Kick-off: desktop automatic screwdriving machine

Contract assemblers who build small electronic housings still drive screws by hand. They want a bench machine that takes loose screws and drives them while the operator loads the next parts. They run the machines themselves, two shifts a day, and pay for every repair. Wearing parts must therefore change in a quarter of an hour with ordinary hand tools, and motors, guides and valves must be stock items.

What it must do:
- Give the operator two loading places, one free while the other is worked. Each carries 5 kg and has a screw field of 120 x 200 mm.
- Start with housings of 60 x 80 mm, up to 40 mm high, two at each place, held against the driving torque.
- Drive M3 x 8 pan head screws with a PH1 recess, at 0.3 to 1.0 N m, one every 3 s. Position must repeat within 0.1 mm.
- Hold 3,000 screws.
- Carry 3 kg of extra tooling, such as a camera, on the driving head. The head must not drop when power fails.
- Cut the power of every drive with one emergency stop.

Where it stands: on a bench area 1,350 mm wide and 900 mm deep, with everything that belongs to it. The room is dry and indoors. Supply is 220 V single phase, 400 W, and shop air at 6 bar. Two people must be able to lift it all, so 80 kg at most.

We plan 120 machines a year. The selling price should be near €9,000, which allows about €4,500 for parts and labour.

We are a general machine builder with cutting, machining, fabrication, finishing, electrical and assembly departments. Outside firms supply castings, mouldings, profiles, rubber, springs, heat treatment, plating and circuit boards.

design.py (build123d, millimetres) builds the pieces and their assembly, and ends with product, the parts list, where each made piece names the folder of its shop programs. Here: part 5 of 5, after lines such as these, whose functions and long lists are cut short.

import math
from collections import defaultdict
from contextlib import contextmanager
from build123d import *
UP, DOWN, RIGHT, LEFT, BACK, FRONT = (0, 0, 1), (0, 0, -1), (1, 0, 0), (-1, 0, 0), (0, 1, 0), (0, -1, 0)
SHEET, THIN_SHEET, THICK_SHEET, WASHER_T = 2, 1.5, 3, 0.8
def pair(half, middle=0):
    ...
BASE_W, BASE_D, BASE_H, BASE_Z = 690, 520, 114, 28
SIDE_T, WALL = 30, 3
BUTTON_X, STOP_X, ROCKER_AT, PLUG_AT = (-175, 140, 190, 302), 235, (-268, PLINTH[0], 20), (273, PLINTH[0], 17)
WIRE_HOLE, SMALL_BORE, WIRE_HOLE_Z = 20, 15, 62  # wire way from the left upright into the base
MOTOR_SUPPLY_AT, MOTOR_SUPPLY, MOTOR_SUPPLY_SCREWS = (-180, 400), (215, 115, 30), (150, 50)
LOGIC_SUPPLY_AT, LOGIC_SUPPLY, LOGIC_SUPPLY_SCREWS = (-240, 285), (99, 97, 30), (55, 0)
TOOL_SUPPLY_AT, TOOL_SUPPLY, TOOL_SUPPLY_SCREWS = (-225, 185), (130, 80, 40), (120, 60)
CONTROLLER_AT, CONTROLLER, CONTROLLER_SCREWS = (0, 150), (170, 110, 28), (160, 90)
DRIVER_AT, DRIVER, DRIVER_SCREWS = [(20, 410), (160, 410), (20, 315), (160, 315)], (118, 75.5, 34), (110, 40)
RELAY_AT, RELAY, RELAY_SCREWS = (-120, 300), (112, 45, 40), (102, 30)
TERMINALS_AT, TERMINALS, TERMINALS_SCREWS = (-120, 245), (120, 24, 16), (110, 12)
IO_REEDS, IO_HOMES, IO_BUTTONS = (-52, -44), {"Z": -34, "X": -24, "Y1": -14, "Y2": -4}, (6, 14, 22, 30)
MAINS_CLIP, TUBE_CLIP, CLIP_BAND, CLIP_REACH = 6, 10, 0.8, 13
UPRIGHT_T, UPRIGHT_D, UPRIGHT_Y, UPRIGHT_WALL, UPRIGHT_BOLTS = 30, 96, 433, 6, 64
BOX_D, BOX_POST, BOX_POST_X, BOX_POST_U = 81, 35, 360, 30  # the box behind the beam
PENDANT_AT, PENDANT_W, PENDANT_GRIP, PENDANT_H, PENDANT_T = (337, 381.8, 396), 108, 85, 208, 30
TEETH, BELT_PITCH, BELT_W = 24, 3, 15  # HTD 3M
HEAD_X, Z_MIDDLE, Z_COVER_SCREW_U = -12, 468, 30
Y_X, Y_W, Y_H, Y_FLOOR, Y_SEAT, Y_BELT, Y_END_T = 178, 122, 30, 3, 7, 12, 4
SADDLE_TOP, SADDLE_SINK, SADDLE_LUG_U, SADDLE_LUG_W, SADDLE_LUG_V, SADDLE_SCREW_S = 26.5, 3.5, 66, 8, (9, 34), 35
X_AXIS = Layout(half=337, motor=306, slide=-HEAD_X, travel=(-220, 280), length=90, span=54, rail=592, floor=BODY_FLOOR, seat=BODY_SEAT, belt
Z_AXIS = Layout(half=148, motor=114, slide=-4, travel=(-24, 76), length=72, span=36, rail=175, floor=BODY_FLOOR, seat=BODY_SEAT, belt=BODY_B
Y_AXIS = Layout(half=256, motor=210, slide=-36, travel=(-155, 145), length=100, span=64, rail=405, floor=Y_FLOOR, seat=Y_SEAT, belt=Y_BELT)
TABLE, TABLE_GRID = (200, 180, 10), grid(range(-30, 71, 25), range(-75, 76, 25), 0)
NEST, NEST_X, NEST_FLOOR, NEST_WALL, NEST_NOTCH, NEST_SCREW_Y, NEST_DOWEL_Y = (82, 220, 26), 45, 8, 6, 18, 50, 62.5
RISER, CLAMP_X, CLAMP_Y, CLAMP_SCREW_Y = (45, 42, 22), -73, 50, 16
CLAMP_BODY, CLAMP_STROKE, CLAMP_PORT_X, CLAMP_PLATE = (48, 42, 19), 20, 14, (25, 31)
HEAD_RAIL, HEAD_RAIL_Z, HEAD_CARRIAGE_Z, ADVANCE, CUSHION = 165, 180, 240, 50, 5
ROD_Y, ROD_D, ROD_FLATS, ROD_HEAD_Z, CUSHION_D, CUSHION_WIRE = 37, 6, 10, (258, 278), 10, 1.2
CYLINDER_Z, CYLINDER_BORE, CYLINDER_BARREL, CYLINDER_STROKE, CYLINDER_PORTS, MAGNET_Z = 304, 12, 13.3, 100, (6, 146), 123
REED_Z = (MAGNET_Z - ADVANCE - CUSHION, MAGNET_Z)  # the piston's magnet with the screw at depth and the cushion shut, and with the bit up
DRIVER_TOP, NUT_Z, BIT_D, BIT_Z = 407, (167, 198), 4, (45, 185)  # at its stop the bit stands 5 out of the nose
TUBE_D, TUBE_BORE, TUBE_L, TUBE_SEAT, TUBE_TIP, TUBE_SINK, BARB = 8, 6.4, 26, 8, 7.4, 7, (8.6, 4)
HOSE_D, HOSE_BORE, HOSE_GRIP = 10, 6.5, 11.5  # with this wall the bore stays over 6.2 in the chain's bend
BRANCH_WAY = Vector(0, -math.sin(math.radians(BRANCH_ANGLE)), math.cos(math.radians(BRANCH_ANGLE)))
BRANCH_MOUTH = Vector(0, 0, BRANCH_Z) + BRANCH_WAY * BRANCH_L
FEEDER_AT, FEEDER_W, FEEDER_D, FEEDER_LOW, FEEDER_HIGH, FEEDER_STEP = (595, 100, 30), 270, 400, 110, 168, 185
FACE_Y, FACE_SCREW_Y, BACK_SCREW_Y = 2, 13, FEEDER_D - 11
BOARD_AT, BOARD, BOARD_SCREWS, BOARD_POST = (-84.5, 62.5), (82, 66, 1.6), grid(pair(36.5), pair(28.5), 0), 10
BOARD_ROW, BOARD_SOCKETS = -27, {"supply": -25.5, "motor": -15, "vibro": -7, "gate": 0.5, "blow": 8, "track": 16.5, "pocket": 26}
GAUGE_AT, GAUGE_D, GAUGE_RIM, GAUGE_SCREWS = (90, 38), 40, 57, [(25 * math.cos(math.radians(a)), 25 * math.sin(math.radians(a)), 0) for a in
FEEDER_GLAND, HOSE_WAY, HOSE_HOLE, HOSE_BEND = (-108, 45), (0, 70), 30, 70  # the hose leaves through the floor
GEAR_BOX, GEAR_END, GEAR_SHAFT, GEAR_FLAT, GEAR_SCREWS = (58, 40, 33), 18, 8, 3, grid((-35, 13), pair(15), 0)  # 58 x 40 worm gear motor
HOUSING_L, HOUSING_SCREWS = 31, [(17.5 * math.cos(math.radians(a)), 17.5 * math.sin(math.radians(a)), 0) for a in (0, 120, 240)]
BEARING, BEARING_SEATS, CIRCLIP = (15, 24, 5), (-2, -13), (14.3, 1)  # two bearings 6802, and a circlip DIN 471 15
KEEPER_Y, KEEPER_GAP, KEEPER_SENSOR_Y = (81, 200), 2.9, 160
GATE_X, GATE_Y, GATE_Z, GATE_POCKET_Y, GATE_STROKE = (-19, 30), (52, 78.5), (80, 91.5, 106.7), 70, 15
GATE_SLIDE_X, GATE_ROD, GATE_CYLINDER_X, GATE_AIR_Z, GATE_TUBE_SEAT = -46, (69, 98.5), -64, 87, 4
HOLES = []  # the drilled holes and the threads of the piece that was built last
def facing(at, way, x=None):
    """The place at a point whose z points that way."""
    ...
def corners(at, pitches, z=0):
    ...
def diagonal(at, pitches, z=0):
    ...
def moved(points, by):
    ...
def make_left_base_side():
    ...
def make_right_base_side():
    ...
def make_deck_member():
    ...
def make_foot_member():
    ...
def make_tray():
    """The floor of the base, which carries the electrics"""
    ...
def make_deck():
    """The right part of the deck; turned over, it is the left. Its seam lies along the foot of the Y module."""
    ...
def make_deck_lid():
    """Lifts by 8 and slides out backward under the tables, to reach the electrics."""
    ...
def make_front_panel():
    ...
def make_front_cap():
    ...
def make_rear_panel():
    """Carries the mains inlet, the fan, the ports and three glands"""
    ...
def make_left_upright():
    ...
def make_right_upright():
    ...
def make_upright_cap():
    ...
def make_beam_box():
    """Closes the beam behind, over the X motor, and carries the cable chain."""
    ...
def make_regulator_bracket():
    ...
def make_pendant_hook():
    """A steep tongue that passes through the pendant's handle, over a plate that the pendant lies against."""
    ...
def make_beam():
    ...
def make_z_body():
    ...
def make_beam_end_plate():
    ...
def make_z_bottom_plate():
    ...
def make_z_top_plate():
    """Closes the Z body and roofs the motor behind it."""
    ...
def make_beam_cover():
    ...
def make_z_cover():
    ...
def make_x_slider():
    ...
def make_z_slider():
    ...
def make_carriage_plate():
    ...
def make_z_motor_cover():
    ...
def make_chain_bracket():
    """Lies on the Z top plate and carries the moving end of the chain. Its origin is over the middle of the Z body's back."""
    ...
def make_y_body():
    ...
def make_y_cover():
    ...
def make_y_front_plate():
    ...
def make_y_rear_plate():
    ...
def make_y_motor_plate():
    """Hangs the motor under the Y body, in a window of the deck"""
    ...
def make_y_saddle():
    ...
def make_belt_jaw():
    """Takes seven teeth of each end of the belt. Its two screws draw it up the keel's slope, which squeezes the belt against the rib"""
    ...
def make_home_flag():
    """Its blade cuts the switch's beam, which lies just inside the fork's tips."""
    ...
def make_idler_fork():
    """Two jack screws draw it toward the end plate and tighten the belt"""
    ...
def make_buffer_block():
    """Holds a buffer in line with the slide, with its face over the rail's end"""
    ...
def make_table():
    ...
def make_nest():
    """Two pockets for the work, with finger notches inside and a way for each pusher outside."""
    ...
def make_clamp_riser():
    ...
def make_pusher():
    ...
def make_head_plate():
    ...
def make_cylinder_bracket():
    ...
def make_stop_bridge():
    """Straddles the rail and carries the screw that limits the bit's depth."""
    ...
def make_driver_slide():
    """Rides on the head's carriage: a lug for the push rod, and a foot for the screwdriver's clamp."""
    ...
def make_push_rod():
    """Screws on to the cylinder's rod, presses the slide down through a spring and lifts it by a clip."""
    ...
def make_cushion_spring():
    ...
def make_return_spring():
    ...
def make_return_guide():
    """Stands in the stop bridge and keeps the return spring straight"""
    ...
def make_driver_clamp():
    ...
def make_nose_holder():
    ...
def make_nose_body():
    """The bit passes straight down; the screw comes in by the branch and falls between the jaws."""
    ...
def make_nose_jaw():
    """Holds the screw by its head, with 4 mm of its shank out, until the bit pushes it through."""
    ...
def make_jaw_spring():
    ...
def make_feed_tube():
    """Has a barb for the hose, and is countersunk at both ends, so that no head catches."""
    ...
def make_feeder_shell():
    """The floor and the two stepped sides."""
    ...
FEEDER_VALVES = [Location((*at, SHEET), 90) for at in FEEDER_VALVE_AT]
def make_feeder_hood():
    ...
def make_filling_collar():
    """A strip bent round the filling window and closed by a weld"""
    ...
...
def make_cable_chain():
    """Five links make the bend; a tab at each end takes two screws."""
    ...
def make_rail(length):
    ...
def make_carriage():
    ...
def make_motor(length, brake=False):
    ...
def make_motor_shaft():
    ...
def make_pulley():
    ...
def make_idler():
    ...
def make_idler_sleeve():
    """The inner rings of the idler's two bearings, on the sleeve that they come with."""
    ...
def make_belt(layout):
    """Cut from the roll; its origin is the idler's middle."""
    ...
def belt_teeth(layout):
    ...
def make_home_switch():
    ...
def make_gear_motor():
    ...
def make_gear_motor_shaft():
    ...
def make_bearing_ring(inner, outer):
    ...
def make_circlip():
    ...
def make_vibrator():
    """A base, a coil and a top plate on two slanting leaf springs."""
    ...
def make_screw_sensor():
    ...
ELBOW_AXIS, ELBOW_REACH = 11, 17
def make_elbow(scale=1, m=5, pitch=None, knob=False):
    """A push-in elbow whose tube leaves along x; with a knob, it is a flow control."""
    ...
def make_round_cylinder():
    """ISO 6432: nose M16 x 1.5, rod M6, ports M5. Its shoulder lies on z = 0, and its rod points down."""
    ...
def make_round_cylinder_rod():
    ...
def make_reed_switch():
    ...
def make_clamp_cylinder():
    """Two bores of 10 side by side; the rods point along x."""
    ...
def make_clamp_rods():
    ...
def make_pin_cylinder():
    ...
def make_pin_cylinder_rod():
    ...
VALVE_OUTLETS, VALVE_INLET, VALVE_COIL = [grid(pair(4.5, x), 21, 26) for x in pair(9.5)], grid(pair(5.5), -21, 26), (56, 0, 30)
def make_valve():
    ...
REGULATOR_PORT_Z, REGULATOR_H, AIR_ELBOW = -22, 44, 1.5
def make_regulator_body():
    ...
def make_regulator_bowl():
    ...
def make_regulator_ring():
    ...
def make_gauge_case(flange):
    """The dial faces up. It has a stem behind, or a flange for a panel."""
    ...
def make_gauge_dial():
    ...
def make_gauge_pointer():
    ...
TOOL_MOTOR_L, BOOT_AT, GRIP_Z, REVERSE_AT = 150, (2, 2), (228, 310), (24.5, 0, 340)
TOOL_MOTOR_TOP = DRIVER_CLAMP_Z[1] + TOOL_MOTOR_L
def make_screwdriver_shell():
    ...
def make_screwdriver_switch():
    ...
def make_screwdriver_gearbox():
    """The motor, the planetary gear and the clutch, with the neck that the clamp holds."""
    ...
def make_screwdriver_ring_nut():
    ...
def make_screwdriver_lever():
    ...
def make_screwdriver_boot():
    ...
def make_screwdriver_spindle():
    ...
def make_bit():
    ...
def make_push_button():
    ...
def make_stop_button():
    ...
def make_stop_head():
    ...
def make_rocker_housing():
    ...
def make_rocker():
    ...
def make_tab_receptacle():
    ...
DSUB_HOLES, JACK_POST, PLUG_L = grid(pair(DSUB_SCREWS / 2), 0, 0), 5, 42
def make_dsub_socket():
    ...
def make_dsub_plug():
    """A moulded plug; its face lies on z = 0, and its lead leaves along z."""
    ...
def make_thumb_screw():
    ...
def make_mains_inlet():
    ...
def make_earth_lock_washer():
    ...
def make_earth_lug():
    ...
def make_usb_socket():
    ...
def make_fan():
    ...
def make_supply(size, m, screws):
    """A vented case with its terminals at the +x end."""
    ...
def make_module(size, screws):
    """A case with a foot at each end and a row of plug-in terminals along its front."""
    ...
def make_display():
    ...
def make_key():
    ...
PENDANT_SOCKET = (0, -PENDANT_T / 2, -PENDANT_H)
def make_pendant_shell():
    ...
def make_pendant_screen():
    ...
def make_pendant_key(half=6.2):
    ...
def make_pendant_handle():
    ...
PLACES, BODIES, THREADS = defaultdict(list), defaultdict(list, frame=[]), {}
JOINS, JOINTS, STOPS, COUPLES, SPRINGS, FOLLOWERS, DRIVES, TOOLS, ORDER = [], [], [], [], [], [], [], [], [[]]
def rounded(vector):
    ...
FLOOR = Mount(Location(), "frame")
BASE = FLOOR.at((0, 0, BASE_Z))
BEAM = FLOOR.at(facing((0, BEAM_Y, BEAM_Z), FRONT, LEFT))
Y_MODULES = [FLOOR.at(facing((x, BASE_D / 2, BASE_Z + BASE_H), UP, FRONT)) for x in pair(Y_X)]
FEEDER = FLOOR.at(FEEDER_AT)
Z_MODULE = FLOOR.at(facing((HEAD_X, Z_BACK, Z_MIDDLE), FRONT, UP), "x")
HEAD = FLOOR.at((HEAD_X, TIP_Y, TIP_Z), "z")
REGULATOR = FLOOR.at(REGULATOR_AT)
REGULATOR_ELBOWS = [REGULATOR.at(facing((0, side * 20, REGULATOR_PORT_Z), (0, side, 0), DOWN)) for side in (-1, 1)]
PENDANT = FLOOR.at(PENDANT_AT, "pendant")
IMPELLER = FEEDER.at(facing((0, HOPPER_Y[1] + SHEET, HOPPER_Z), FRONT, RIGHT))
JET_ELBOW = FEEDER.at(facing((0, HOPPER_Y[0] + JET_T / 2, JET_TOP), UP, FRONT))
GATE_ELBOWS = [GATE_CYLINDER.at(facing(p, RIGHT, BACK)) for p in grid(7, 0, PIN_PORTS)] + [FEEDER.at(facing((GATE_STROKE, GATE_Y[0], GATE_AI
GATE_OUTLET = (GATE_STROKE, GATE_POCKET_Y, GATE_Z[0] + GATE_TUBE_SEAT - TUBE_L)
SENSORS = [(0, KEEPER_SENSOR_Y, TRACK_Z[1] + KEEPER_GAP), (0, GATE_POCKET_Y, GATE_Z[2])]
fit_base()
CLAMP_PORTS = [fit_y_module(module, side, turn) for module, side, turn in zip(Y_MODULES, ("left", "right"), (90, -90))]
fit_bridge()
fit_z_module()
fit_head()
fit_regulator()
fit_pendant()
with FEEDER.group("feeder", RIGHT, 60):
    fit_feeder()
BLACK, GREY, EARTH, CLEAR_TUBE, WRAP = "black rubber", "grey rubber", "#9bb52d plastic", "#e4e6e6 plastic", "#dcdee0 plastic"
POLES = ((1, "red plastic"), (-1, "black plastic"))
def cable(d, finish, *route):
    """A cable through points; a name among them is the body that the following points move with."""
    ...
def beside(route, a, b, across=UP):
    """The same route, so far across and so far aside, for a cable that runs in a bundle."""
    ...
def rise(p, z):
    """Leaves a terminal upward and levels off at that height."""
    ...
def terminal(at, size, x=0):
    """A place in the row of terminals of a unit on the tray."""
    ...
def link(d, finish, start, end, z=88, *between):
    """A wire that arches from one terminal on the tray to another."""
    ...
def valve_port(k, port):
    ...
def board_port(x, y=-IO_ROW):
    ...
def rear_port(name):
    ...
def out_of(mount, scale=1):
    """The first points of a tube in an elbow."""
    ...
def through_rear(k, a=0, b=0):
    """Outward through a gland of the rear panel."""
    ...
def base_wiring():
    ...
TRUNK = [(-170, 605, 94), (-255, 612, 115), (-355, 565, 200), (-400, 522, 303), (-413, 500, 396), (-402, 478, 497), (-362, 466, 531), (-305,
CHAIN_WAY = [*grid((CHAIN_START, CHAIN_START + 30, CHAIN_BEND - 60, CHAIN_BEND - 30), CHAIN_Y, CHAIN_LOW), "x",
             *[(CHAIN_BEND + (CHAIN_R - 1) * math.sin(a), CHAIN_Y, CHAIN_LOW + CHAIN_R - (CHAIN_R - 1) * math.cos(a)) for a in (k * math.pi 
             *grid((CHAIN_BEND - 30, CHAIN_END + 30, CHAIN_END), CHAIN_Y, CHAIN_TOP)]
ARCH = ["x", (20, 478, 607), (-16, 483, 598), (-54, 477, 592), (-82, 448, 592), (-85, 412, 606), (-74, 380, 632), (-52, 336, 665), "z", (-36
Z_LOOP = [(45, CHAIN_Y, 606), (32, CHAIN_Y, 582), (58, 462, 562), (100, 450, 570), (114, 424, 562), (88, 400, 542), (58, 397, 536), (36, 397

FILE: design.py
def head_lines():
    """What goes up behind the left upright, in a spiral wrap, and through the chain."""
    def trunk(a, b, y, z):
        return [*beside(TRUNK, a, b), *beside(CHAIN_WAY, z, y)]

    def from_tray(start, a, b):
        return [*rise(start, 90), ((start[0] - 130) / 2, (start[1] + 490) / 2, 92), *through_rear(1, b, a)]

    ports = [HEAD.at(facing((-10, ROD_Y, CYLINDER_Z + z), LEFT, (0, -3, 4))) for z in CYLINDER_PORTS]
    mouth = lambda s: HEAD.point(*(BRANCH_MOUTH + BRANCH_WAY * (TUBE_L - TUBE_SEAT + s)))
    boot = lambda z: HEAD.point(*BOOT_AT, DRIVER_TOP + z)
    drop = lambda z: FEEDER.point(*GATE_OUTLET[:2], GATE_OUTLET[2] + z)
    low = 5 + HOSE_BEND - FEEDER_AT[2]
    bend = [FEEDER.point(GATE_OUTLET[0] - HOSE_BEND * (1 - math.cos(a)), GATE_OUTLET[1], low - HOSE_BEND * math.sin(a)) for a in map(math.radians, (0, 30, 60, 90))]
    feeder = [drop(-4), *bend, *[FEEDER.point(x, y, z - FEEDER_AT[2]) for x, y, z in ((-102, 92, 5), (-118, 145, 5), (-84, 290, 5), (-80, 400, 6), (-112, 490, 14))]]
    z_motor = lambda u: Z_MODULE.point(Z_AXIS.motor - 33, u, -48.5)
    hose_way = [(-30, 234, 746), (-28, 208, 686), (-28, 208, 520), (-18, 204, 340)]
    return [
        cable(19, WRAP, *TRUNK),
        cable(17, WRAP, *ARCH),
        cable(13, BLACK, "x", *Z_LOOP[2:6]),
        *[cable(13, BLACK, "z", (x, y, z + 2), (x, y, z - 2)) for x, y, z in (hose_way[1], (-28, 208, 630))],
        cable(HOSE_D, CLEAR_TUBE, *feeder, (400, 632, 24), (200, 640, 40), (-60, 618, 76), *trunk(0, -4, -11.2, 0), *beside(ARCH, 0, 3), *hose_way, mouth(26), mouth(4)),
        cable(7, BLACK, *from_tray(terminal(TOOL_SUPPLY_AT, TOOL_SUPPLY, -30), 4, -4), *trunk(4, 2.5, -2.5, 0), *beside(ARCH, 2, -3), (-8, 232, 760), "cushion", (8, 200, 722), (0, 218, 682), boot(47), boot(20), boot(TOOL_MOTOR_TOP - DRIVER_TOP)),
        cable(5, BLACK, *from_tray(terminal(DRIVER_AT[3], DRIVER, 30), -3, -5), *trunk(-4.5, 2, 3.7, -4), *beside(Z_LOOP, 3, 0), (12, 402, 535), (-6, 415, 536), z_motor(0)),
        cable(4, BLACK, *from_tray(terminal(DRIVER_AT[3], DRIVER, 10), -7, 0), *trunk(-2, 5.5, 3.4, 1), *beside(Z_LOOP, -2, 2.5), (16, 405, 534), (0, 416, 535), z_motor(-5.5)),
        cable(3, BLACK, *from_tray(terminal(DRIVER_AT[3], DRIVER, 20), 1, -7), *trunk(-6.5, -2, 3.4, 5), *beside(Z_LOOP, -3.5, -0.5), (8, 400, 532), (-12, 414, 535), z_motor(5.5)),
        cable(3, GREY, *from_tray(board_port(IO_HOMES["Z"]), -2, 1), *trunk(0, 1.5, 13.5, -3), *beside(Z_LOOP, -2, -2.5), (0, 392, 540), Z_MODULE.point(*Z_AXIS.switch_lead[:2], -6), Z_MODULE.point(*Z_AXIS.switch_lead)),
        *[cable(2, GREY, *from_tray(board_port(IO_REEDS[k]), -5 + 3 * k, 5), *trunk(1 + 2 * k, 6, 13.5, 1 + 3 * k), *beside(ARCH, -5, k), (-14, 268, 722), HEAD.point(15, ROD_Y, CYLINDER_Z + 172),
                HEAD.point(13, ROD_Y + 2 * k - 1, CYLINDER_Z + z + 25), HEAD.point(10, ROD_Y, CYLINDER_Z + z + 11)) for k, z in enumerate(REED_Z)],
        *[cable(4, CLEAR_TUBE, *from_tray(valve_port(0, VALVE_OUTLETS[k][0]), 6 - 4 * k, 3 + 4 * k), *trunk(5 - 10 * k, -3.5, 9, 3 - 6 * k), *beside(ARCH, -3, 4 - 8 * k), *way, *out_of(ports[k])[::-1])
          for k, way in enumerate(([(-32, 240, 722), (-34, 246, 640), (-34, 258, 560)], [(-30, 236, 730), (-32, 240, 696)]))],
    ]


def feeder_outlet(a, b):
    return [FEEDER.point(FEEDER_GLAND[0] + a, FEEDER_D + y, FEEDER_GLAND[1] + b) for y in (-25, 3, 40)]


def air_lines():
    """The clamps' tubes hang in a loop behind the base, which the tables draw out as they come forward. The right table's arch out ahead of the pendant."""
    clip = (Y_X - CLAMP_X + CLIP_REACH, BASE_D / 2 - Y_AXIS.slide - CLAMP_Y - CLAMP_SCREW_Y, BASE_Z + BASE_H + SADDLE_LUG_V[1] + TABLE[2] + RISER[2] + CLAMP_BODY[2] + TUBE_CLIP / 2 + CLIP_BAND)
    sides = (["left table", (-302, 300, 243), (-324, 318, 215), "frame", (-324, 352, 168), (-308, 415, 152), (-296, 500, 152), (-275, 580, 150), (-235, 655, 130), (-195, 668, 95), (-190, 612, 76)],
             ["right table", *moved([clip], (-4, 30, 10)), *moved([clip], (0, 9, 0)), *moved([clip], (0, -9, 0)), (284, 188, 240), (335, 182, 250), (395, 222, 244), "frame",
              (428, 305, 195), (415, 410, 125), (392, 520, 96), (375, 610, 96), (320, 665, 96), (262, 635, 96)])
    tubes = []
    for k, (side, ports) in enumerate(zip(sides, CLAMP_PORTS)):
        tubes.append(cable(11, WRAP, side[0], *side[5 if k else 2:]))
        for n, (port, (a, b)) in enumerate(zip(ports, grid2(pair(2)))):
            valve = valve_port(k + 1, VALVE_OUTLETS[n % 2][n // 2])
            inside = through_rear(2 * k, a - 3, b + 3)[::-1]
            over = [port.point(ELBOW_REACH + 22, 0, ELBOW_AXIS + 14)] if k and n < 2 else []
            tubes.append(cable(4, CLEAR_TUBE, side[0], *out_of(port), *over, *beside(side, a, b), *inside, ((inside[-1][0] + valve[0]) / 2, 400, 96 + a), *rise(valve, 96)[::-1]))
    supply = [*out_of(REGULATOR_ELBOWS[0], AIR_ELBOW), (-420, 424, 144), (-392, 470, 83), (-362, 545, 62), (-290, 592, 60), (-215, 598, 66), *through_rear(0, 4, -4)[::-1], (-80, 430, 92), (220, 362, 92)]
    tubes.append(cable(6, CLEAR_TUBE, *supply, *rise(valve_port(3, VALVE_INLET[1]), 92)[::-1]))
    tubes.append(link(6, CLEAR_TUBE, valve_port(3, VALVE_OUTLETS[0][0]), valve_port(2, VALVE_INLET[0]), 92))
    tubes += [link(6, CLEAR_TUBE, valve_port(k + 1, VALVE_INLET[1]), valve_port(k, VALVE_INLET[0]), 94) for k in range(2)]
    return tubes


def grid2(values):
    return [(a, b) for a in values for b in values]


def feeder_lines():
    at = FEEDER.point
    valve = lambda k, port: FEEDER.at(FEEDER_VALVES[k]).point(*port)
    leaves = lambda name: [at(BOARD_AT[0] + BOARD_SOCKETS[name], y, BOARD_AT[1] + BOARD_ROW) for y in (FACE_Y + THIN_SHEET + BOARD_POST + 8, 34)]
    over = lambda p, z: [p, (p[0], p[1], p[2] + z)]
    across = lambda a, b: [*through_rear(2, a, b), (300, 602, 70 + b), (445, 590, 68 + b), *feeder_outlet(a, b)[::-1]]
    return [
        cable(5, BLACK, *rise(rear_port("feeder"), 100), (200, 400, 102), *across(3, -4), at(-108, 200, 62), at(-118, 70, 58), *leaves("supply")[::-1]),
        cable(6, CLEAR_TUBE, *rise(valve_port(0, VALVE_INLET[1]), 94), (245, 125, 92), (254, 200, 90), (255, 330, 90), *across(3, 4), at(-100, 210, 72), at(-76, 140, 72), *over(valve(1, VALVE_INLET[0]), 18)[::-1]),
        cable(6, CLEAR_TUBE, *over(valve(1, VALVE_INLET[1]), 20), at(-34, 196, 72), at(30, 197, 72), *over(valve(0, VALVE_INLET[1]), 20)[::-1]),
        cable(6, CLEAR_TUBE, *over(valve(0, VALVE_INLET[0]), 16), at(96, 80, 58), at(GAUGE_AT[0], 56, 40), at(GAUGE_AT[0], FACE_Y + 38, GAUGE_AT[1])),
        cable(4, CLEAR_TUBE, *over(valve(0, VALVE_OUTLETS[0][0]), 16), at(52, 70, 54), at(28, 43, 48), *out_of(GATE_ELBOWS[2])[::-1]),
        cable(4, BLACK, *over(valve(0, VALVE_OUTLETS[0][1]), 20), at(42, 150, 84), at(20, 190, 102), at(14, 180, 126), *out_of(JET_ELBOW)[::-1]),
        *[cable(4, CLEAR_TUBE, *over(valve(1, VALVE_OUTLETS[k][0]), 22), *out_of(GATE_ELBOWS[k])[::-1]) for k in range(2)],
        *[cable(1.6, colour, *moved([*leaves("motor"), at(-120, 62, 64), at(-120, 200, 84), at(-120, 355, 88)], (side, 0, side)), IMPELLER.point(-112, 10.4 * side, -HOUSING_L - GEAR_BOX[2] / 2),
                IMPELLER.point(-98, 10.4 * side, -HOUSING_L - GEAR_BOX[2] / 2)) for side, colour in POLES],
        cable(3, BLACK, *leaves("vibro"), at(-68, 68, 46), at(-62, 104, 50), at(-32, 128, 46), at(-16, 140, 40)),
        cable(3, BLACK, *leaves("gate"), at(-86, 90, 52), *over(valve(1, VALVE_COIL), 14)[::-1]),
        cable(3, BLACK, *leaves("blow"), at(20, 40, 30), at(110, 90, 52), at(100, 150, 60), *over(valve(0, VALVE_COIL), 12)[::-1]),
        cable(1.5, BLACK, *over(at(*moved(SENSORS, (0, 0, 15))[0]), 5), at(-10, KEEPER_SENSOR_Y, 130), at(-17, KEEPER_SENSOR_Y, 116), at(-27, 150, 96), at(-58, 104, 62), at(-64, 70, 52), *leaves("track")[::-1]),
        cable(1.5, BLACK, *over(at(*moved(SENSORS, (0, 0, 15))[1]), 5), at(-4, 60, 132), at(-7, 50.6, 120), at(-7, 50.4, 104), at(-30, 42, 70), *leaves("pocket")[::-1]),
    ]


def pendant_lead():
    """It loops under the front corner and runs beneath the base."""
    front = lambda s: BASE.point(PLUG_AT[0], PLUG_AT[1] - 1 - JACK_POST - PLUG_L - s, PLUG_AT[2])
    below = lambda s: PENDANT.point(0, PENDANT_SOCKET[1], -PENDANT_H - PLUG_L - s)
    ferrites = [(292, -70, 11), (305, -40, 11)], [(394, 332, 150), (366, 349, 154)]
    lead = [front(-3), front(8), (278, -112, 30), (285, -96, 13), *ferrites[0], (302, -14, 7), (266, 2, 4), (236, 80, 4), (262, 210, 4), (360, 268, 12), (398, 292, 66), (408, 314, 130), *ferrites[1], "pendant", below(-3)]
    return [cable(5, BLACK, *lead), *[cable(20, BLACK, *ends) for ends in ferrites]]


# ---------------------------------------------------------------- The product

ANODISED, FEEDER_GREY, BLACK_PLASTIC, STAINLESS = "#d5d8dc anodised aluminium", "#b4b5b0 paint", "black plastic", "stainless steel"
MADE = [
    ("aluminium 6063-T6", ANODISED, ["Left base side", "Right base side", "Deck member", "Foot member", "Front panel", "Left upright", "Right upright", "Beam", "Z body", "Beam cover",
                                     "Z cover", "X slider", "Z slider", "Y body", "Y cover", "Y saddle"]),
    ("aluminium 5052-H32", ANODISED, ["Deck", "Deck lid", "Front cap", "Rear panel", "Upright cap", "Beam box", "Z motor cover", "Chain bracket", "Y front plate", "Y rear plate"]),
    ("aluminium 6061-T6", ANODISED, ["Beam end plate", "Z bottom plate", "Z top plate", "Carriage plate", "Table", "Head plate", "Cylinder bracket", "Stop bridge", "Driver slide",
                                     "Driver clamp", "Nose holder", "Return guide"]),
    ("aluminium 6061-T6", "aluminium", ["Y motor plate", "Belt jaw", "Idler fork", "Impeller disc", "Impeller vane", "Bearing housing", "Jet block", "Track carrier", "Track spacer",
                                        "Escapement post", "Escapement base", "Buffer block"]),
    ("aluminium 6061-T6", "black anodised aluminium", ["Escapement cover"]),
    ("galvanised steel DX51D", "zinc steel", ["Tray"]),
    ("mild steel S235", "zinc steel", ["Track bed"]),
    ("steel DC01", FEEDER_GREY, ["Feeder shell", "Feeder hood", "Feeder back", "Filling collar", "Filling grate"]),
    ("steel DC01", "black paint", ["Regulator bracket"]),
    ("stainless steel 304", STAINLESS, ["Pendant hook", "Home flag", "Hopper trough", "Hopper front", "Hopper back", "Catch plate", "Track keeper", "Feeder face"]),
    ("stainless steel 303", STAINLESS, ["Push rod", "Feed tube", "Impeller shaft", "Escapement outlet"]),
    ("stainless steel 420", STAINLESS, ["Nose body", "Track strip"]),
    ("tool steel O1", "steel", ["Nose jaw", "Escapement body", "Escapement slide"]),
    ("rubber NBR", BLACK, ["Wiper"]),
    ("spring steel", "steel", ["Cushion spring", "Jaw spring", "Return spring"]),
    ("phenolic laminate", "#b4573c plastic", ["Nest"]),
    ("acetal (POM)", "#e9e6c8 plastic", ["Clamp riser"]),
    ("acetal (POM)", BLACK_PLASTIC, ["Pusher"]),
    ("FR4", "green plastic", ["Feeder board", "Interface board"]),
]
SCREW_KINDS = {"Cap": ("ISO4762", "zinc steel"), "Button": ("ISO7380", STAINLESS), "Countersunk": ("ISO10642", STAINLESS), "Set": ("ISO4026", "blackened steel")}
STANDARD = {"Nut M3": "ISO4032 M3", "Nut M4": "ISO4032 M4", "Nut M5": "ISO4032 M5", "Lock nut M3": "ISO10511 M3", "Lock nut M4": "ISO10511 M4", "Clinch nut M3": "CLINCH M3", "Clinch nut M4": "CLINCH M4",
            "Thin nut M4": "ISO4035 M4", "Thin nut M6": "ISO4035 M6", "Thin nut M10": "ISO4035 M10", "Washer M4": "ISO7089 M4", "E-clip": "DIN6799 5",
            **{f"Dowel {size}": f"ISO2338 {size}" for size in ("3x10", "4x12", "4x20", "5x24", "6x16", "6x24")}}


def guide(name, length):
    return (f"profile rail and carriage miniature 12, standard, {length} long, 2.84 kN", (f"{name} rail", "steel", "steel", round(0.65 * length)), (f"{name} carriage", "steel", "steel", 34))


def stepper(name, words, grams):
    return (f"NEMA 23 stepper motor with socket, {words}", (f"{name} motor", "steel", "black paint", grams), (f"{name} motor shaft", "steel", "steel", 25))


def timing_belt(name, layout):
    length = belt_teeth(layout) * BELT_PITCH
    return (f"timing belt round-tooth 3 mm, 15 wide, open, {length} long", (f"{name} belt", "rubber", BLACK, round(length / 27)))


def gauge(words, name, finish):
    return (words, (f"{name} gauge case", "steel", finish, 50), (f"{name} gauge dial", "aluminium", "white paint", 3), (f"{name} gauge pointer", "aluminium", "black paint", 0.2))


# What is sold as a unit: its name, then each of its pieces with material, finish and grams
BOUGHT = [
    guide("X", X_AXIS.rail), guide("Y", Y_AXIS.rail), guide("Z", Z_AXIS.rail), guide("Head", HEAD_RAIL),
    stepper("X", "56 x 76, D shaft 8, 1.9 N m", 1025), stepper("Y", "56 x 56, D shaft 8, 1.2 N m", 675), stepper("Z", "56 x 56, D shaft 8, 1.2 N m, with 1000-line encoder and spring-applied brake 1 N m, 24 V", 1060),
    timing_belt("X", X_AXIS), timing_belt("Y", Y_AXIS), timing_belt("Z", Z_AXIS),
    ("timing pulley HTD 3M, 24 teeth, 15 mm belt, bore 8", ("Pulley", "aluminium 6061", "aluminium", 19)),
    ("timing idler pulley HTD 3M, 24 teeth, 15 mm belt, with two ball bearings, bore 5", ("Idler", "aluminium 6061", "aluminium", 15), ("Idler sleeve", "steel", "steel", 2.5)),
    ("ball bearing 6802-2RS, 15 x 24 x 5", ("Bearing outer ring", "steel", "steel", 4), ("Bearing inner ring", "steel", "steel", 3)),
    ("external circlip DIN 471, shaft 15", ("Circlip 15", "spring steel", "blackened steel", 0.6)),
    ("slotted spring pin ISO 8752 2 x 16, heavy duty, 2.82 kN", ("Spring pin 2x16", "spring steel", "steel", 0.24)),
    ("serrated lock washer M4, 8 x 0.8", ("Earth lock washer", "steel", "zinc steel", 0.2)),
    ("ring terminal M4, for 1.5 mm2", ("Earth lug", "copper", "nickel", 0.8)),
    ("polyurethane buffer 10 x 10, 90 Shore A, stud M4 x 6", ("Buffer", "polyurethane rubber", BLACK, 2)),
    ("slotted optical switch, 5 mm gap, 24 V, NPN", ("Home switch", "PBT", BLACK_PLASTIC, 3)),
    ("insulated receptacle for a 6.3 mm tab, for 1.5 mm2", ("Tab receptacle", "brass", "#2f66c0 plastic", 1.2)),
    ("P-clip 6, steel, plastic-coated, screw hole M4", ("Mains clip", "steel", BLACK_PLASTIC, 3.5)),
    ("P-clip 10, steel, plastic-coated, screw hole M4", ("Tube clip", "steel", BLACK_PLASTIC, 4.5)),
    ("cable chain 15 x 33 inside, radius 46, with end brackets", ("Cable chain", "PA6", BLACK_PLASTIC, 260)),
    ("T-slot nut for profile, slot 8, M6, 16 long, steel, with spring ball", ("Slot nut", "mild steel", "zinc steel", 9)),
    ("cover strip for profile, slot 8, PP", ("Slot strip", "PP", "#c9ccd0 plastic", 5)),
    ("levelling foot, fixed base M10 x 35, base 50, 150 kg", ("Levelling foot", "PA6", BLACK_PLASTIC, 50)),
    ("rubber foot 34 x 30, screw hole M5, 21 kg", ("Feeder foot", "rubber", BLACK, 26)),
    ("cable gland M32 x 1.5, cable 11 to 21 mm, nylon, with an insert for several cables", ("Cable gland", "PA6", BLACK_PLASTIC, 32)),
    ("self-clinching nut M3, hardened stainless, for stainless sheet", ("Hard clinch nut M3", "stainless steel", STAINLESS, 0.3)),
    ("lock nut M32 x 1.5, nylon", ("Gland nut", "PA6", BLACK_PLASTIC, 5.5)),
    ("polyurethane screw feed hose 10 x 6.5, its end drawn stretched", ("Hose end", "polyurethane rubber", CLEAR_TUBE, 0.8)),
    ("stepless ear clamp 9.6 to 11.3, band 5", ("Ear clamp", "stainless steel", STAINLESS, 0.9)),
    ("open rubber grommet, hole 30, bore 24, lip 34, for 2 mm sheet", ("Hose grommet", "rubber", BLACK, 2.5)),
    ("rubber grommet for a 20 mm hole, 20 x 15, 2 mm panel", ("Small grommet", "rubber", BLACK, 1.4)),
    ("rubber grommet for a 20 mm hole, 20 x 15, 3 mm panel", ("Base grommet", "rubber", BLACK, 1.5)),
    ("rubber grommet for a 20 mm hole, 20 x 15, 6 mm panel", ("Upright grommet", "rubber", BLACK, 2)),
    ("hexagon standoff M3 x 10, tapped through, 5.5 across flats, brass", ("Standoff M3x10", "brass", "brass", 1.7)),
    ("hexagon standoff M4 x 35, male-female, 7 across flats, brass", ("Standoff M4x35", "brass", "nickel", 12)),
    ("hexagon standoff M3 x 5, male-female, 5.5 across flats, brass", ("Jack post", "brass", "nickel", 1)),
    ("panel nut M16 x 1", ("Panel nut M16", "brass", "nickel", 3)),
    ("panel nut M19 x 1", ("Push button nut", "brass", "nickel", 4.2)),
    ("cylinder nose nut M16 x 1.5", ("Nose nut M16", "steel", "zinc steel", 10)),
    ("cylinder nose nut M8 x 1", ("Nose nut M8", "steel", "zinc steel", 1.4)),
    ("panel push button 19 mm, momentary, flush, 2 NO, 5 A", ("Push button", "stainless steel 304", STAINLESS, 25)),
    ("emergency stop button 16 mm, 30 mm head, yellow collar, twist release, 2 NC", ("Stop button", "PA6", "#f0a818 plastic", 10), ("Stop button head", "PA6", "#c8141e plastic", 6)),
    ("mains rocker switch with lamp, 31 x 25, cut-out 28.5 x 22, 2-pole, 16 A, 230 V", ("Mains switch", "PA6", BLACK_PLASTIC, 11), ("Mains switch rocker", "PC", "#b01418 plastic", 4)),
    ("IEC appliance inlet C14, 10 A, with fuse T 4 A, screwed, 4.8 mm tabs", ("Mains inlet", "PA6", BLACK_PLASTIC, 18)),
    ("D-sub socket DE-9", ("D-sub socket", "steel", "nickel", 6)),
    ("D-sub plug DE-9, moulded on its lead", ("D-sub plug", "PVC", "#1f2f86 plastic", 22)),
    ("D-sub thumb screw M3", ("Thumb screw", "steel", "#1f2f86 plastic", 2)),
    ("USB-A panel socket, M16 x 1", ("USB socket", "PBT", BLACK_PLASTIC, 8)),
    ("case fan 60 x 60 x 25, 24 V 2 W, 38 m3/h", ("Fan", "PBT", BLACK_PLASTIC, 64)),
    ("enclosed power supply 24 V 350 W, 14.6 A, 215 x 115 x 30", ("Motor supply", "aluminium", "aluminium", 760)),
    ("enclosed power supply 24 V 75 W, 3.2 A, 99 x 97 x 30", ("Logic supply", "aluminium", "aluminium", 270)),
    ("screwdriver power unit 230 V to 30 V 60 W, with start input and torque-reached output", ("Screwdriver supply", "ABS", BLACK_PLASTIC, 480)),
    ("four-axis motion controller 24 V 8 W, step and direction, 16 inputs, 8 outputs", ("Motion controller", "steel", "dark grey paint", 520)),
    ("two-phase stepper driver 20 to 50 V, 4.2 A", ("Stepper driver", "aluminium", "black paint", 280)),
    ("closed-loop stepper driver 20 to 50 V, 4.2 A, encoder input, brake output", ("Closed-loop driver", "aluminium", "black paint", 300)),
    ("safety relay 24 V 2 W, two channels, monitored reset, forced contacts 3 NO + 1 NC, 8 A 250 V", ("Safety relay", "PA6", "#e8c020 plastic", 230)),
    ("terminal strip, 14 poles, 2.5 mm2, 450 V, 24 A, with bridges and cover", ("Terminal strip", "PA6", "white plastic", 65)),
    ("teach pendant 24 V 2 W, colour screen, 31 keys", ("Pendant shell", "ABS", "#1c1c1e plastic", 430), ("Pendant screen", "glass", "#2e3338 plastic", 20), ("Pendant handle", "ABS", "#c8622a plastic", 6),
     *[(f"Pendant {name} key", "PET", f"{colour} plastic", 0.2) for name, colour in (("wide", "#b9c0c8"), ("grey", "#b9c0c8"), ("blue", "#3f86c0"), ("dark", "#3a3436"), ("orange", "#b0603c"), ("red", "#9c2838"))]),
    ("electric screwdriver: motor 30 V 48 W, planetary gear, shut-off clutch, 0.1 to 1.2 N m, 1000 rpm, magnetised PH1 bit 4 x 140", ("Screwdriver gearbox", "steel", "steel", 330),
     ("Screwdriver shell", "ABS", "#f0872a plastic", 110), ("Screwdriver ring nut", "aluminium", "black paint", 22), ("Screwdriver lever", "ABS", BLACK_PLASTIC, 4),
     ("Screwdriver switch", "ABS", BLACK_PLASTIC, 0.3), ("Screwdriver boot", "PVC", BLACK, 8), ("Screwdriver spindle", "steel", "steel", 34), ("Bit", "tool steel", "steel", 14)),  # the bit is sold apart and clicks in
    ("round air cylinder 12 x 100, flat rear cap, with two reed switches, 68 N at 6 bar", ("Round cylinder", "aluminium", STAINLESS, 80),
     ("Round cylinder rod", "stainless steel", "chrome", 40), ("Reed switch", "PA6", BLACK_PLASTIC, 4)),
    ("twin-rod air cylinder 10 x 20, 94 N at 6 bar", ("Clamp cylinder", "aluminium", ANODISED, 85), ("Clamp rods", "stainless steel", "aluminium", 35)),
    ("pin air cylinder 10 x 15, 47 N at 6 bar", ("Pin cylinder", "aluminium", "aluminium", 24), ("Pin cylinder rod", "stainless steel", "chrome", 7)),
    ("push-in flow control elbow M5, 4 mm tube, 10 bar, blue", ("Clamp flow control", "PBT", "#2456b8 plastic", 8)),
    ("compact push-in elbow G1/4, 6 mm tube, 10 bar", ("Large elbow", "PBT", BLACK_PLASTIC, 18)),
    ("push-in flow control elbow M5, 4 mm tube, 10 bar", ("Flow control", "PBT", BLACK_PLASTIC, 8)),
    ("pneumatic solenoid valve 5/2, G1/8, 24 V DC, 3 W, with branch elbows, plugs and silencers", ("Solenoid valve", "aluminium", "aluminium", 160)),
    ("air filter regulator G1/4, 0.5 to 8.5 bar", ("Regulator body", "aluminium", BLACK_PLASTIC, 150), ("Regulator bowl", "PC", "clear", 25)),
    ("ring nut M30 x 1.5", ("Regulator ring", "POM", "#d8343c plastic", 5)),
    gauge("regulator pressure gauge 42, 0 to 10 bar, G1/8 behind", "Line", "black paint"), gauge("panel pressure gauge 40, 0 to 10 bar, front flange", "Panel", "chrome"),
    ("worm gear motor, gearbox 58 x 40, 24 V 30 rpm, 1.8 N m, 0.6 A, D shaft 8", ("Gear motor", "zinc alloy", "zinc steel", 390), ("Gear motor shaft", "steel", "steel", 18)),
    ("linear vibrator 24 V 10 W, 100 long", ("Vibrator", "steel", "black paint", 1100)),
    ("inductive proximity sensor M4 x 0.5, range 1.5 mm, 24 V, NPN", ("Screw sensor", "brass", "nickel", 1.2)),
    ("thin nut M4 x 0.5, brass", ("Sensor nut", "brass", "nickel", 0.5)),
    ("LED display module, 3 digits, 5 V, serial", ("Display", "PBT", "#2a2630 plastic", 9)),
    ("tact switch 12 x 12 with round cap", ("Key", "PBT", BLACK_PLASTIC, 1.5)),
]
FLEXIBLE = ("X belt", "Y belt", "Z belt", "Cable chain", "Slot strip", "Spring pin 2x16", "Circlip 15", "Ear clamp")  # the chain bends at its pins, not in its links


def copies(name, piece):
    """The piece at each of its places; its threads are noted on the way."""
    THREADS[name] = [{"male": "male" in h, "d": h["d"], "pitch": h["pitch"], "from": rounded(h["at"]), "to": rounded(h["at"] - h["face"] * h["depth"])} for h in HOLES if "pitch" in h]
    HOLES.clear()
    return [place * piece for place in PLACES[name]]


def piece_list():
    pieces = {name: {"folder": name.lower().replace(" ", "_"), "material": material, "finish": finish} for material, finish, names in MADE for name in names}
    pieces.update({name: {"bought": words} for name, words in STANDARD.items()})
    for name in PLACES:
        kind, _, size = name.partition(" screw ")
        if kind in SCREW_KINDS:
            pieces[name] = {"bought": f"{SCREW_KINDS[kind][0]} {size.split()[0]}", "finish": SCREW_KINDS[kind][1]}
    for words, *parts in BOUGHT:
        for name, material, finish, grams in parts:
            pieces[name] = {"bought": words, "material": material, "finish": finish, "grams": grams, "threads": THREADS[name], "flexible": name in FLEXIBLE}
    return pieces


def drive_screw(x, count):
    """Goes to a hole, drives one screw while the feeder makes the next ready, and lifts clear."""
    return [{"move": {"x": x - HEAD_X, "escapement": GATE_STROKE}, "seconds": 0.6}, {"move": {"z": 12, "escapement": 0}, "seconds": 0.3},
            {"move": {"advance": ADVANCE, "spindle": 1080 * count, "impeller": 120 * count}, "seconds": 0.6}, {"move": {"advance": 0, "z": 70}, "seconds": 0.4}]


if __name__ == "__main__":
    assembly = Compound(children=[
        *copies("Left base side", make_left_base_side()),  # Left base side
        *copies("Foot member", make_foot_member()),  # Foot member
        *copies("Deck member", make_deck_member()),  # Deck member
        *copies("Right base side", make_right_base_side()),  # Right base side
        *copies("Tray", make_tray()),  # Tray
        *copies("Interface board", make_interface_board()),  # Interface board
        *copies("Front panel", make_front_panel()),  # Front panel
        *copies("Front cap", make_front_cap()),  # Front cap
        *copies("Rear panel", make_rear_panel()),  # Rear panel
        *copies("Deck", make_deck()),  # Deck
        *copies("Deck lid", make_deck_lid()),  # Deck lid
        *copies("Y body", make_y_body()),  # Y body
        *copies("Y motor plate", make_y_motor_plate()),  # Y motor plate
        *copies("Buffer block", make_buffer_block()),  # Buffer block
        *copies("Idler fork", make_idler_fork()),  # Idler fork
        *copies("Belt jaw", make_belt_jaw()),  # Belt jaw
        *copies("Home flag", make_home_flag()),  # Home flag
        *copies("Y saddle", make_y_saddle()),  # Y saddle
        *copies("Y rear plate", make_y_rear_plate()),  # Y rear plate
        *copies("Y front plate", make_y_front_plate()),  # Y front plate
        *copies("Y cover", make_y_cover()),  # Y cover
        *copies("Table", make_table()),  # Table
        *copies("Nest", make_nest()),  # Nest
        *copies("Clamp riser", make_clamp_riser()),  # Clamp riser
        *copies("Pusher", make_pusher()),  # Pusher
        *copies("Beam", make_beam()),  # Beam
        *copies("X slider", make_x_slider()),  # X slider
        *copies("Beam end plate", make_beam_end_plate()),  # Beam end plate
        *copies("Left upright", make_left_upright()),  # Left upright
        *copies("Right upright", make_right_upright()),  # Right upright
        *copies("Upright cap", make_upright_cap()),  # Upright cap
        *copies("Beam cover", make_beam_cover()),  # Beam cover

        *copies("Beam box", make_beam_box()),  # Beam box
        *copies("Carriage plate", make_carriage_plate()),  # Carriage plate
        *copies("Z body", make_z_body()),  # Z body
        *copies("Z slider", make_z_slider()),  # Z slider
        *copies("Z bottom plate", make_z_bottom_plate()),  # Z bottom plate
        *copies("Z top plate", make_z_top_plate()),  # Z top plate
        *copies("Z motor cover", make_z_motor_cover()),  # Z motor cover
        *copies("Z cover", make_z_cover()),  # Z cover
        *copies("Chain bracket", make_chain_bracket()),  # Chain bracket
        *copies("Head plate", make_head_plate()),  # Head plate
        *copies("Driver slide", make_driver_slide()),  # Driver slide
        *copies("Driver clamp", make_driver_clamp()),  # Driver clamp
        *copies("Cushion spring", make_cushion_spring()),  # Cushion spring
        *copies("Push rod", make_push_rod()),  # Push rod
        *copies("Cylinder bracket", make_cylinder_bracket()),  # Cylinder bracket
        *copies("Stop bridge", make_stop_bridge()),  # Stop bridge
        *copies("Return guide", make_return_guide()),  # Return guide
        *copies("Return spring", make_return_spring()),  # Return spring
        *copies("Nose holder", make_nose_holder()),  # Nose holder
        *copies("Nose body", make_nose_body()),  # Nose body
        *copies("Feed tube", make_feed_tube()),  # Feed tube
        *copies("Jaw spring", make_jaw_spring()),  # Jaw spring
        *copies("Nose jaw", make_nose_jaw()),  # Nose jaw
        *copies("Regulator bracket", make_regulator_bracket()),  # Regulator bracket
        *copies("Pendant hook", make_pendant_hook()),  # Pendant hook
        *copies("Feeder shell", make_feeder_shell()),  # Feeder shell
        *copies("Track bed", make_track_bed()),  # Track bed
        *copies("Escapement post", make_escapement_post()),  # Escapement post
        *copies("Track carrier", make_track_carrier()),  # Track carrier
        *copies("Track spacer", make_track_spacer()),  # Track spacer
        *copies("Catch plate", make_catch_plate()),  # Catch plate
        *copies("Track strip", make_track_strip()),  # Track strip
        *copies("Track keeper", make_track_keeper()),  # Track keeper
        *copies("Escapement base", make_escapement_base()),  # Escapement base
        *copies("Escapement outlet", make_escapement_outlet()),  # Escapement outlet
        *copies("Escapement body", make_escapement_body()),  # Escapement body
        *copies("Escapement slide", make_escapement_slide()),  # Escapement slide
        *copies("Escapement cover", make_escapement_cover()),  # Escapement cover
        *copies("Hopper trough", make_hopper_trough()),  # Hopper trough
        *copies("Hopper front", make_hopper_front()),  # Hopper front
        *copies("Hopper back", make_hopper_back()),  # Hopper back
        *copies("Bearing housing", make_bearing_housing()),  # Bearing housing
        *copies("Impeller shaft", make_impeller_shaft()),  # Impeller shaft
        *copies("Impeller disc", make_impeller_disc()),  # Impeller disc
        *copies("Impeller vane", make_impeller_vane()),  # Impeller vane
        *copies("Wiper", make_wiper()),  # Wiper
        *copies("Jet block", make_jet_block()),  # Jet block
        *copies("Feeder face", make_feeder_face()),  # Feeder face
        *copies("Feeder board", make_feeder_board()),  # Feeder board
        *copies("Feeder back", make_feeder_back()),  # Feeder back
        *copies("Feeder hood", make_feeder_hood()),  # Feeder hood
        *copies("Filling collar", make_filling_collar()),  # Filling collar
        *copies("Filling grate", make_filling_grate()),  # Filling grate
        *copies("Slot nut", make_slot_nut()),  # Slot nut
        *copies("Base grommet", make_grommet(WIRE_HOLE, SMALL_BORE, WALL)),  # Base grommet
        *copies("Slot strip", make_slot_strip()),  # Slot strip
        *copies("Clinch nut M4", make_clinch_nut(4, 7.9, 2)),  # Clinch nut M4
        *copies("Clinch nut M3", make_clinch_nut(3, 6.3, 1.5)),  # Clinch nut M3
        *copies("Motor supply", make_supply(MOTOR_SUPPLY, 4, corners((0, 0), MOTOR_SUPPLY_SCREWS))),  # Motor supply
        *copies("Logic supply", make_supply(LOGIC_SUPPLY, 3, diagonal((0, 0), LOGIC_SUPPLY_SCREWS))),  # Logic supply
        *copies("Screwdriver supply", make_module(TOOL_SUPPLY, TOOL_SUPPLY_SCREWS)),  # Screwdriver supply
        *copies("Motion controller", make_module(CONTROLLER, CONTROLLER_SCREWS)),  # Motion controller
        *copies("Stepper driver", make_module(DRIVER, DRIVER_SCREWS)),  # Stepper driver
        *copies("Closed-loop driver", make_module(DRIVER, DRIVER_SCREWS)),  # Closed-loop driver
        *copies("Safety relay", make_module(RELAY, RELAY_SCREWS)),  # Safety relay
        *copies("Terminal strip", make_module(TERMINALS, TERMINALS_SCREWS)),  # Terminal strip
        *copies("Earth lock washer", make_earth_lock_washer()),  # Earth lock washer
        *copies("Nut M4", make_nut(4, 3.2)),  # Nut M4
        *copies("Earth lug", make_earth_lug()),  # Earth lug
        *copies("Solenoid valve", make_valve()),  # Solenoid valve
        *copies("Standoff M3x10", make_standoff(3, BOARD_POST)),  # Standoff M3x10
        *copies("Levelling foot", make_levelling_foot()),  # Levelling foot
        *copies("Thin nut M10", make_nut(10, 5)),  # Thin nut M10
        *copies("Push button", make_push_button()),  # Push button
        *copies("Push button nut", make_nut(19, 3, 22, 1)),  # Push button nut
        *copies("Stop button", make_stop_button()),  # Stop button
        *copies("Stop button head", make_stop_head()),  # Stop button head
        *copies("Panel nut M16", make_nut(16, 4, 19, 1)),  # Panel nut M16
        *copies("Mains switch", make_rocker_housing()),  # Mains switch
        *copies("Mains switch rocker", make_rocker()),  # Mains switch rocker
        *copies("D-sub socket", make_dsub_socket()),  # D-sub socket
        *copies("Jack post", make_standoff(3, JACK_POST, 6)),  # Jack post
        *copies("Mains inlet", make_mains_inlet()),  # Mains inlet
        *copies("Nut M3", make_nut(3, 2.4)),  # Nut M3
        *copies("USB socket", make_usb_socket()),  # USB socket
        *copies("Fan", make_fan()),  # Fan
        *copies("Lock nut M4", make_lock_nut(4)),  # Lock nut M4
        *copies("Cable gland", make_cable_gland()),  # Cable gland
        *copies("Gland nut", make_nut(32, 7, 41, 1.5)),  # Gland nut
        *copies("Y rail", make_rail(Y_AXIS.rail)),  # Y rail
        *copies("Y carriage", make_carriage()),  # Y carriage
        *copies("Buffer", make_buffer()),  # Buffer
        *copies("Home switch", make_home_switch()),  # Home switch
        *copies("Y motor", make_motor(56)),  # Y motor
        *copies("Y motor shaft", make_motor_shaft()),  # Y motor shaft
        *copies("Pulley", make_pulley()),  # Pulley
        *copies("Idler", make_idler()),  # Idler
        *copies("Idler sleeve", make_idler_sleeve()),  # Idler sleeve
        *copies("Bearing outer ring", make_bearing_ring(19.6, BEARING[1] + 0.01)),  # Bearing outer ring
        *copies("Bearing inner ring", make_bearing_ring(BEARING[0], 19.5)),  # Bearing inner ring
        *copies("Dowel 5x24", make_dowel(5, 24)),  # Dowel 5x24
        *copies("Y belt", make_belt(Y_AXIS)),  # Y belt
        *copies("Dowel 3x10", make_dowel(3, 10)),  # Dowel 3x10
        *copies("Dowel 4x12", make_dowel(4, 12)),  # Dowel 4x12
        *copies("Dowel 4x20", make_dowel(4, 20)),  # Dowel 4x20
        *copies("Dowel 6x16", make_dowel(6, 16)),  # Dowel 6x16
        *copies("Dowel 6x24", make_dowel(6, 24)),  # Dowel 6x24
        *copies("Clamp cylinder", make_clamp_cylinder()),  # Clamp cylinder
        *copies("Clamp rods", make_clamp_rods()),  # Clamp rods
        *copies("Clamp flow control", make_elbow(knob=True)),  # Clamp flow control
        *copies("Tube clip", make_p_clip(TUBE_CLIP)),  # Tube clip
        *copies("Mains clip", make_p_clip(MAINS_CLIP)),  # Mains clip
        *copies("Tab receptacle", make_tab_receptacle()),  # Tab receptacle
        *copies("X rail", make_rail(X_AXIS.rail)),  # X rail
        *copies("X carriage", make_carriage()),  # X carriage
        *copies("X motor", make_motor(76)),  # X motor
        *copies("X motor shaft", make_motor_shaft()),  # X motor shaft
        *copies("X belt", make_belt(X_AXIS)),  # X belt
        *copies("Upright grommet", make_grommet(WIRE_HOLE, SMALL_BORE, UPRIGHT_WALL)),  # Upright grommet
        *copies("Standoff M4x35", make_standoff(4, BOX_POST, 6)),  # Standoff M4x35
        *copies("Z rail", make_rail(Z_AXIS.rail)),  # Z rail
        *copies("Z carriage", make_carriage()),  # Z carriage
        *copies("Z motor", make_motor(56, brake=True)),  # Z motor
        *copies("Z motor shaft", make_motor_shaft()),  # Z motor shaft
        *copies("Z belt", make_belt(Z_AXIS)),  # Z belt
        *copies("Small grommet", make_grommet(WIRE_HOLE, SMALL_BORE)),  # Small grommet
        *copies("Cable chain", make_cable_chain()),  # Cable chain
        *copies("Head rail", make_rail(HEAD_RAIL)),  # Head rail
        *copies("Head carriage", make_carriage()),  # Head carriage
        *copies("E-clip", make_e_clip()),  # E-clip
        *copies("Round cylinder", make_round_cylinder()),  # Round cylinder
        *copies("Round cylinder rod", make_round_cylinder_rod()),  # Round cylinder rod
        *copies("Reed switch", make_reed_switch()),  # Reed switch
        *copies("Thin nut M6", make_nut(6, 3.2)),  # Thin nut M6
        *copies("Flow control", make_elbow(knob=True)),  # Flow control
        *copies("Spring pin 2x16", make_spring_pin(2, 16)),  # Spring pin 2x16
        *copies("Nose nut M16", make_nut(16, 6, 22, 1.5)),  # Nose nut M16
        *copies("Hose end", make_hose_end()),  # Hose end
        *copies("Ear clamp", make_ear_clamp()),  # Ear clamp
        *copies("Hose grommet", make_grommet(HOSE_HOLE, HOSE_HOLE - 6)),  # Hose grommet
        *copies("Screwdriver gearbox", make_screwdriver_gearbox()),  # Screwdriver gearbox
        *copies("Screwdriver shell", make_screwdriver_shell()),  # Screwdriver shell
        *copies("Screwdriver ring nut", make_screwdriver_ring_nut()),  # Screwdriver ring nut
        *copies("Screwdriver lever", make_screwdriver_lever()),  # Screwdriver lever
        *copies("Screwdriver switch", make_screwdriver_switch()),  # Screwdriver switch
        *copies("Screwdriver boot", make_screwdriver_boot()),  # Screwdriver boot
        *copies("Screwdriver spindle", make_screwdriver_spindle()),  # Screwdriver spindle
        *copies("Bit", make_bit()),  # Bit
        *copies("Regulator body", make_regulator_body()),  # Regulator body
        *copies("Regulator bowl", make_regulator_bowl()),  # Regulator bowl
        *copies("Line gauge case", make_gauge_case(False)),  # Line gauge case
        *copies("Line gauge dial", make_gauge_dial()),  # Line gauge dial
        *copies("Line gauge pointer", make_gauge_pointer()),  # Line gauge pointer
        *copies("Large elbow", make_elbow(AIR_ELBOW, 13.16, 1.337)),  # Large elbow
        *copies("Regulator ring", make_regulator_ring()),  # Regulator ring
        *copies("Pendant shell", make_pendant_shell()),  # Pendant shell
        *copies("Pendant screen", make_pendant_screen()),  # Pendant screen
        *copies("Pendant handle", make_pendant_handle()),  # Pendant handle
        *copies("Pendant wide key", make_pendant_key(10)),  # Pendant wide key
        *copies("Pendant grey key", make_pendant_key()),  # Pendant grey key
        *copies("Pendant orange key", make_pendant_key()),  # Pendant orange key
        *copies("Pendant red key", make_pendant_key()),  # Pendant red key
        *copies("Pendant blue key", make_pendant_key()),  # Pendant blue key
        *copies("Pendant dark key", make_pendant_key()),  # Pendant dark key
        *copies("D-sub plug", make_dsub_plug()),  # D-sub plug
        *copies("Thumb screw", make_thumb_screw()),  # Thumb screw
        *copies("Feeder foot", make_feeder_foot()),  # Feeder foot
        *copies("Nut M5", make_nut(5, 4.7)),  # Nut M5
        *copies("Vibrator", make_vibrator()),  # Vibrator
        *copies("Lock nut M3", make_lock_nut(3)),  # Lock nut M3
        *copies("Washer M4", make_washer(4.3, 9, WASHER_T)),  # Washer M4
        *copies("Nose nut M8", make_nut(8, 3, 11, 1)),  # Nose nut M8
        *copies("Pin cylinder", make_pin_cylinder()),  # Pin cylinder
        *copies("Pin cylinder rod", make_pin_cylinder_rod()),  # Pin cylinder rod
        *copies("Thin nut M4", make_nut(4, 2)),  # Thin nut M4
        *copies("Screw sensor", make_screw_sensor()),  # Screw sensor
        *copies("Sensor nut", make_nut(4, 2, 7, 0.5)),  # Sensor nut
        *copies("Gear motor", make_gear_motor()),  # Gear motor
        *copies("Gear motor shaft", make_gear_motor_shaft()),  # Gear motor shaft
        *copies("Circlip 15", make_circlip()),  # Circlip 15
        *copies("Hard clinch nut M3", make_clinch_nut(3, 6.3, 1.5)),  # Hard clinch nut M3
        *copies("Panel gauge case", make_gauge_case(True)),  # Panel gauge case
        *copies("Panel gauge dial", make_gauge_dial()),  # Panel gauge dial
        *copies("Panel gauge pointer", make_gauge_pointer()),  # Panel gauge pointer
        *copies("Display", make_display()),  # Display
        *copies("Key", make_key()),  # Key
        *copies("Button screw M3x4", make_button_screw(3, 4)),  # Button screw M3x4
        *copies("Button screw M3x6", make_button_screw(3, 6)),  # Button screw M3x6
        *copies("Button screw M3x8", make_button_screw(3, 8)),  # Button screw M3x8
        *copies("Button screw M3x10", make_button_screw(3, 10)),  # Button screw M3x10
        *copies("Button screw M3x10 with thread lock", make_button_screw(3, 10)),  # Button screw M3x10 with thread lock
        *copies("Button screw M4x6", make_button_screw(4, 6)),  # Button screw M4x6
        *copies("Button screw M4x6 with thread lock", make_button_screw(4, 6)),  # Button screw M4x6 with thread lock
        *copies("Button screw M4x8", make_button_screw(4, 8)),  # Button screw M4x8
        *copies("Button screw M4x10", make_button_screw(4, 10)),  # Button screw M4x10
        *copies("Button screw M4x12", make_button_screw(4, 12)),  # Button screw M4x12
        *copies("Button screw M4x12 with thread lock", make_button_screw(4, 12)),  # Button screw M4x12 with thread lock
        *copies("Button screw M4x14", make_button_screw(4, 14)),  # Button screw M4x14
        *copies("Button screw M4x16", make_button_screw(4, 16)),  # Button screw M4x16
        *copies("Button screw M4x35", make_button_screw(4, 35)),  # Button screw M4x35
        *copies("Cap screw M3x6", make_cap_screw(3, 6)),  # Cap screw M3x6
        *copies("Cap screw M3x8", make_cap_screw(3, 8)),  # Cap screw M3x8
        *copies("Cap screw M3x10", make_cap_screw(3, 10)),  # Cap screw M3x10
        *copies("Cap screw M3x10 with thread lock", make_cap_screw(3, 10)),  # Cap screw M3x10 with thread lock
        *copies("Cap screw M3x12", make_cap_screw(3, 12)),  # Cap screw M3x12
        *copies("Cap screw M3x16", make_cap_screw(3, 16)),  # Cap screw M3x16
        *copies("Cap screw M3x20 with thread lock", make_cap_screw(3, 20)),  # Cap screw M3x20 with thread lock
        *copies("Cap screw M3x22", make_cap_screw(3, 22)),  # Cap screw M3x22
        *copies("Cap screw M4x10", make_cap_screw(4, 10)),  # Cap screw M4x10
        *copies("Cap screw M4x12", make_cap_screw(4, 12)),  # Cap screw M4x12
        *copies("Cap screw M4x16", make_cap_screw(4, 16)),  # Cap screw M4x16
        *copies("Cap screw M4x16 with thread lock", make_cap_screw(4, 16)),  # Cap screw M4x16 with thread lock
        *copies("Cap screw M4x20", make_cap_screw(4, 20)),  # Cap screw M4x20
        *copies("Cap screw M4x20 with thread lock", make_cap_screw(4, 20)),  # Cap screw M4x20 with thread lock
        *copies("Cap screw M4x40 with thread lock", make_cap_screw(4, 40)),  # Cap screw M4x40 with thread lock
        *copies("Cap screw M4x50", make_cap_screw(4, 50)),  # Cap screw M4x50
        *copies("Cap screw M5x12", make_cap_screw(5, 12)),  # Cap screw M5x12
        *copies("Cap screw M5x20", make_cap_screw(5, 20)),  # Cap screw M5x20
        *copies("Cap screw M5x35", make_cap_screw(5, 35)),  # Cap screw M5x35
        *copies("Cap screw M6x14", make_cap_screw(6, 14)),  # Cap screw M6x14
        *copies("Countersunk screw M3x8", make_countersunk_screw(3, 8)),  # Countersunk screw M3x8
        *copies("Countersunk screw M3x8 with thread lock", make_countersunk_screw(3, 8)),  # Countersunk screw M3x8 with thread lock
        *copies("Countersunk screw M4x12 with thread lock", make_countersunk_screw(4, 12)),  # Countersunk screw M4x12 with thread lock
        *copies("Countersunk screw M4x16 with thread lock", make_countersunk_screw(4, 16)),  # Countersunk screw M4x16 with thread lock
        *copies("Set screw M3x4 with thread lock", make_set_screw(3, 4)),  # Set screw M3x4 with thread lock
        *copies("Set screw M4x4 with thread lock", make_set_screw(4, 4)),  # Set screw M4x4 with thread lock
        *copies("Set screw M4x25", make_set_screw(4, 25)),  # Set screw M4x25
        *copies("Set screw M5x8 with thread lock", make_set_screw(5, 8)),  # Set screw M5x8 with thread lock
    ])

    product = {
        "name": "Desktop screwdriving robot with two tables and a blown screw feed",
        "yearly": 120,
        "pieces": piece_list(),
        "bodies": dict(BODIES),
        "joins": JOINS,
        "joints": JOINTS,
        "stops": STOPS,
        "couples": COUPLES,
        "followers": FOLLOWERS,
        "springs": SPRINGS,
        "slings": [["Cable chain-1", "frame", "x"]],
        "drives": DRIVES,
        "tools": TOOLS,
        # Mains, 220 V 2 A: inlet with a T 4 A fuse, two-pole switch, terminal strip, three supplies. The inlet's earth has its own stud on the tray;
        #   a second stud feeds the strip's earth poles, and these the supplies, both panels, both sides, both decks and the lid.
        # Stop: the button's two contacts are the safety relay's two channels, and the reset button arms it. Its three contacts cut the mains of the motor supply,
        #   the mains of the screwdriver's unit, and the switched rail; its fourth tells the controller. So all twelve drives lose power, the air is let off, and Z's brake shuts.
        # Motor rail, 24 V 14.6 A: four drivers of 4.2 A. X (3 A) by the left upright, the two Y motors (2.8 A) under the deck,
        #   Z (2.8 A) and its encoder by the chain; four cores of 0.5 mm2 each.
        # Screwdriver rail, 30 V 2 A, from its own unit by the chain.
        # Logic rail, 24 V 3.2 A: controller and pendant 0.4 A, safety relay 0.1 A, and the switched rail, 2.4 A: Z's brake 0.3 A, by its driver's brake output and the chain,
        #   and the interface board. That feeds four valves 0.5 A, fan and switches 0.3 A and the feeder 1.3 A, and takes in four home switches, two reed switches and four buttons.
        # Feeder board: gear motor (limited to 0.63 A, and reversed at a jam), vibrator, two valves and two screw sensors.
        # Air, 6 bar: regulator, dump valve, three valves in the base, two in the feeder; every cylinder port has a flow control.
        "cables": base_wiring() + head_lines() + air_lines() + feeder_lines() + pendant_lead(),
        "order": ORDER[0],
        "show": [
            {"move": {"z": 70, "left first clamp": CLAMP_STROKE, "left second clamp": CLAMP_STROKE, "right table": -170}, "seconds": 0.7},
            {"move": {"left table": 20}, "seconds": 0.3},
            *drive_screw(NEST_X - Y_X, 1),
            {"move": {"right table": 20, "right first clamp": CLAMP_STROKE, "right second clamp": CLAMP_STROKE, "left table": -170}, "seconds": 0.7},
            *drive_screw(Y_X - NEST_X, 2),
            {"move": {"x": 0, "left table": 0, "right table": 0, "left first clamp": 0, "left second clamp": 0}, "seconds": 0.7},
        ],
        "spec": {"grams": 70000, "volts": 220, "watts": 400,
                 "flows": [{"of": "air", "bar": 1, "in": FEEDER.point(GATE_STROKE, GATE_Y[0] + 5, GATE_AIR_Z), "out": FEEDER.point(*GATE_OUTLET[:2], GATE_OUTLET[2] + 1), "bore": 2}]},
    }
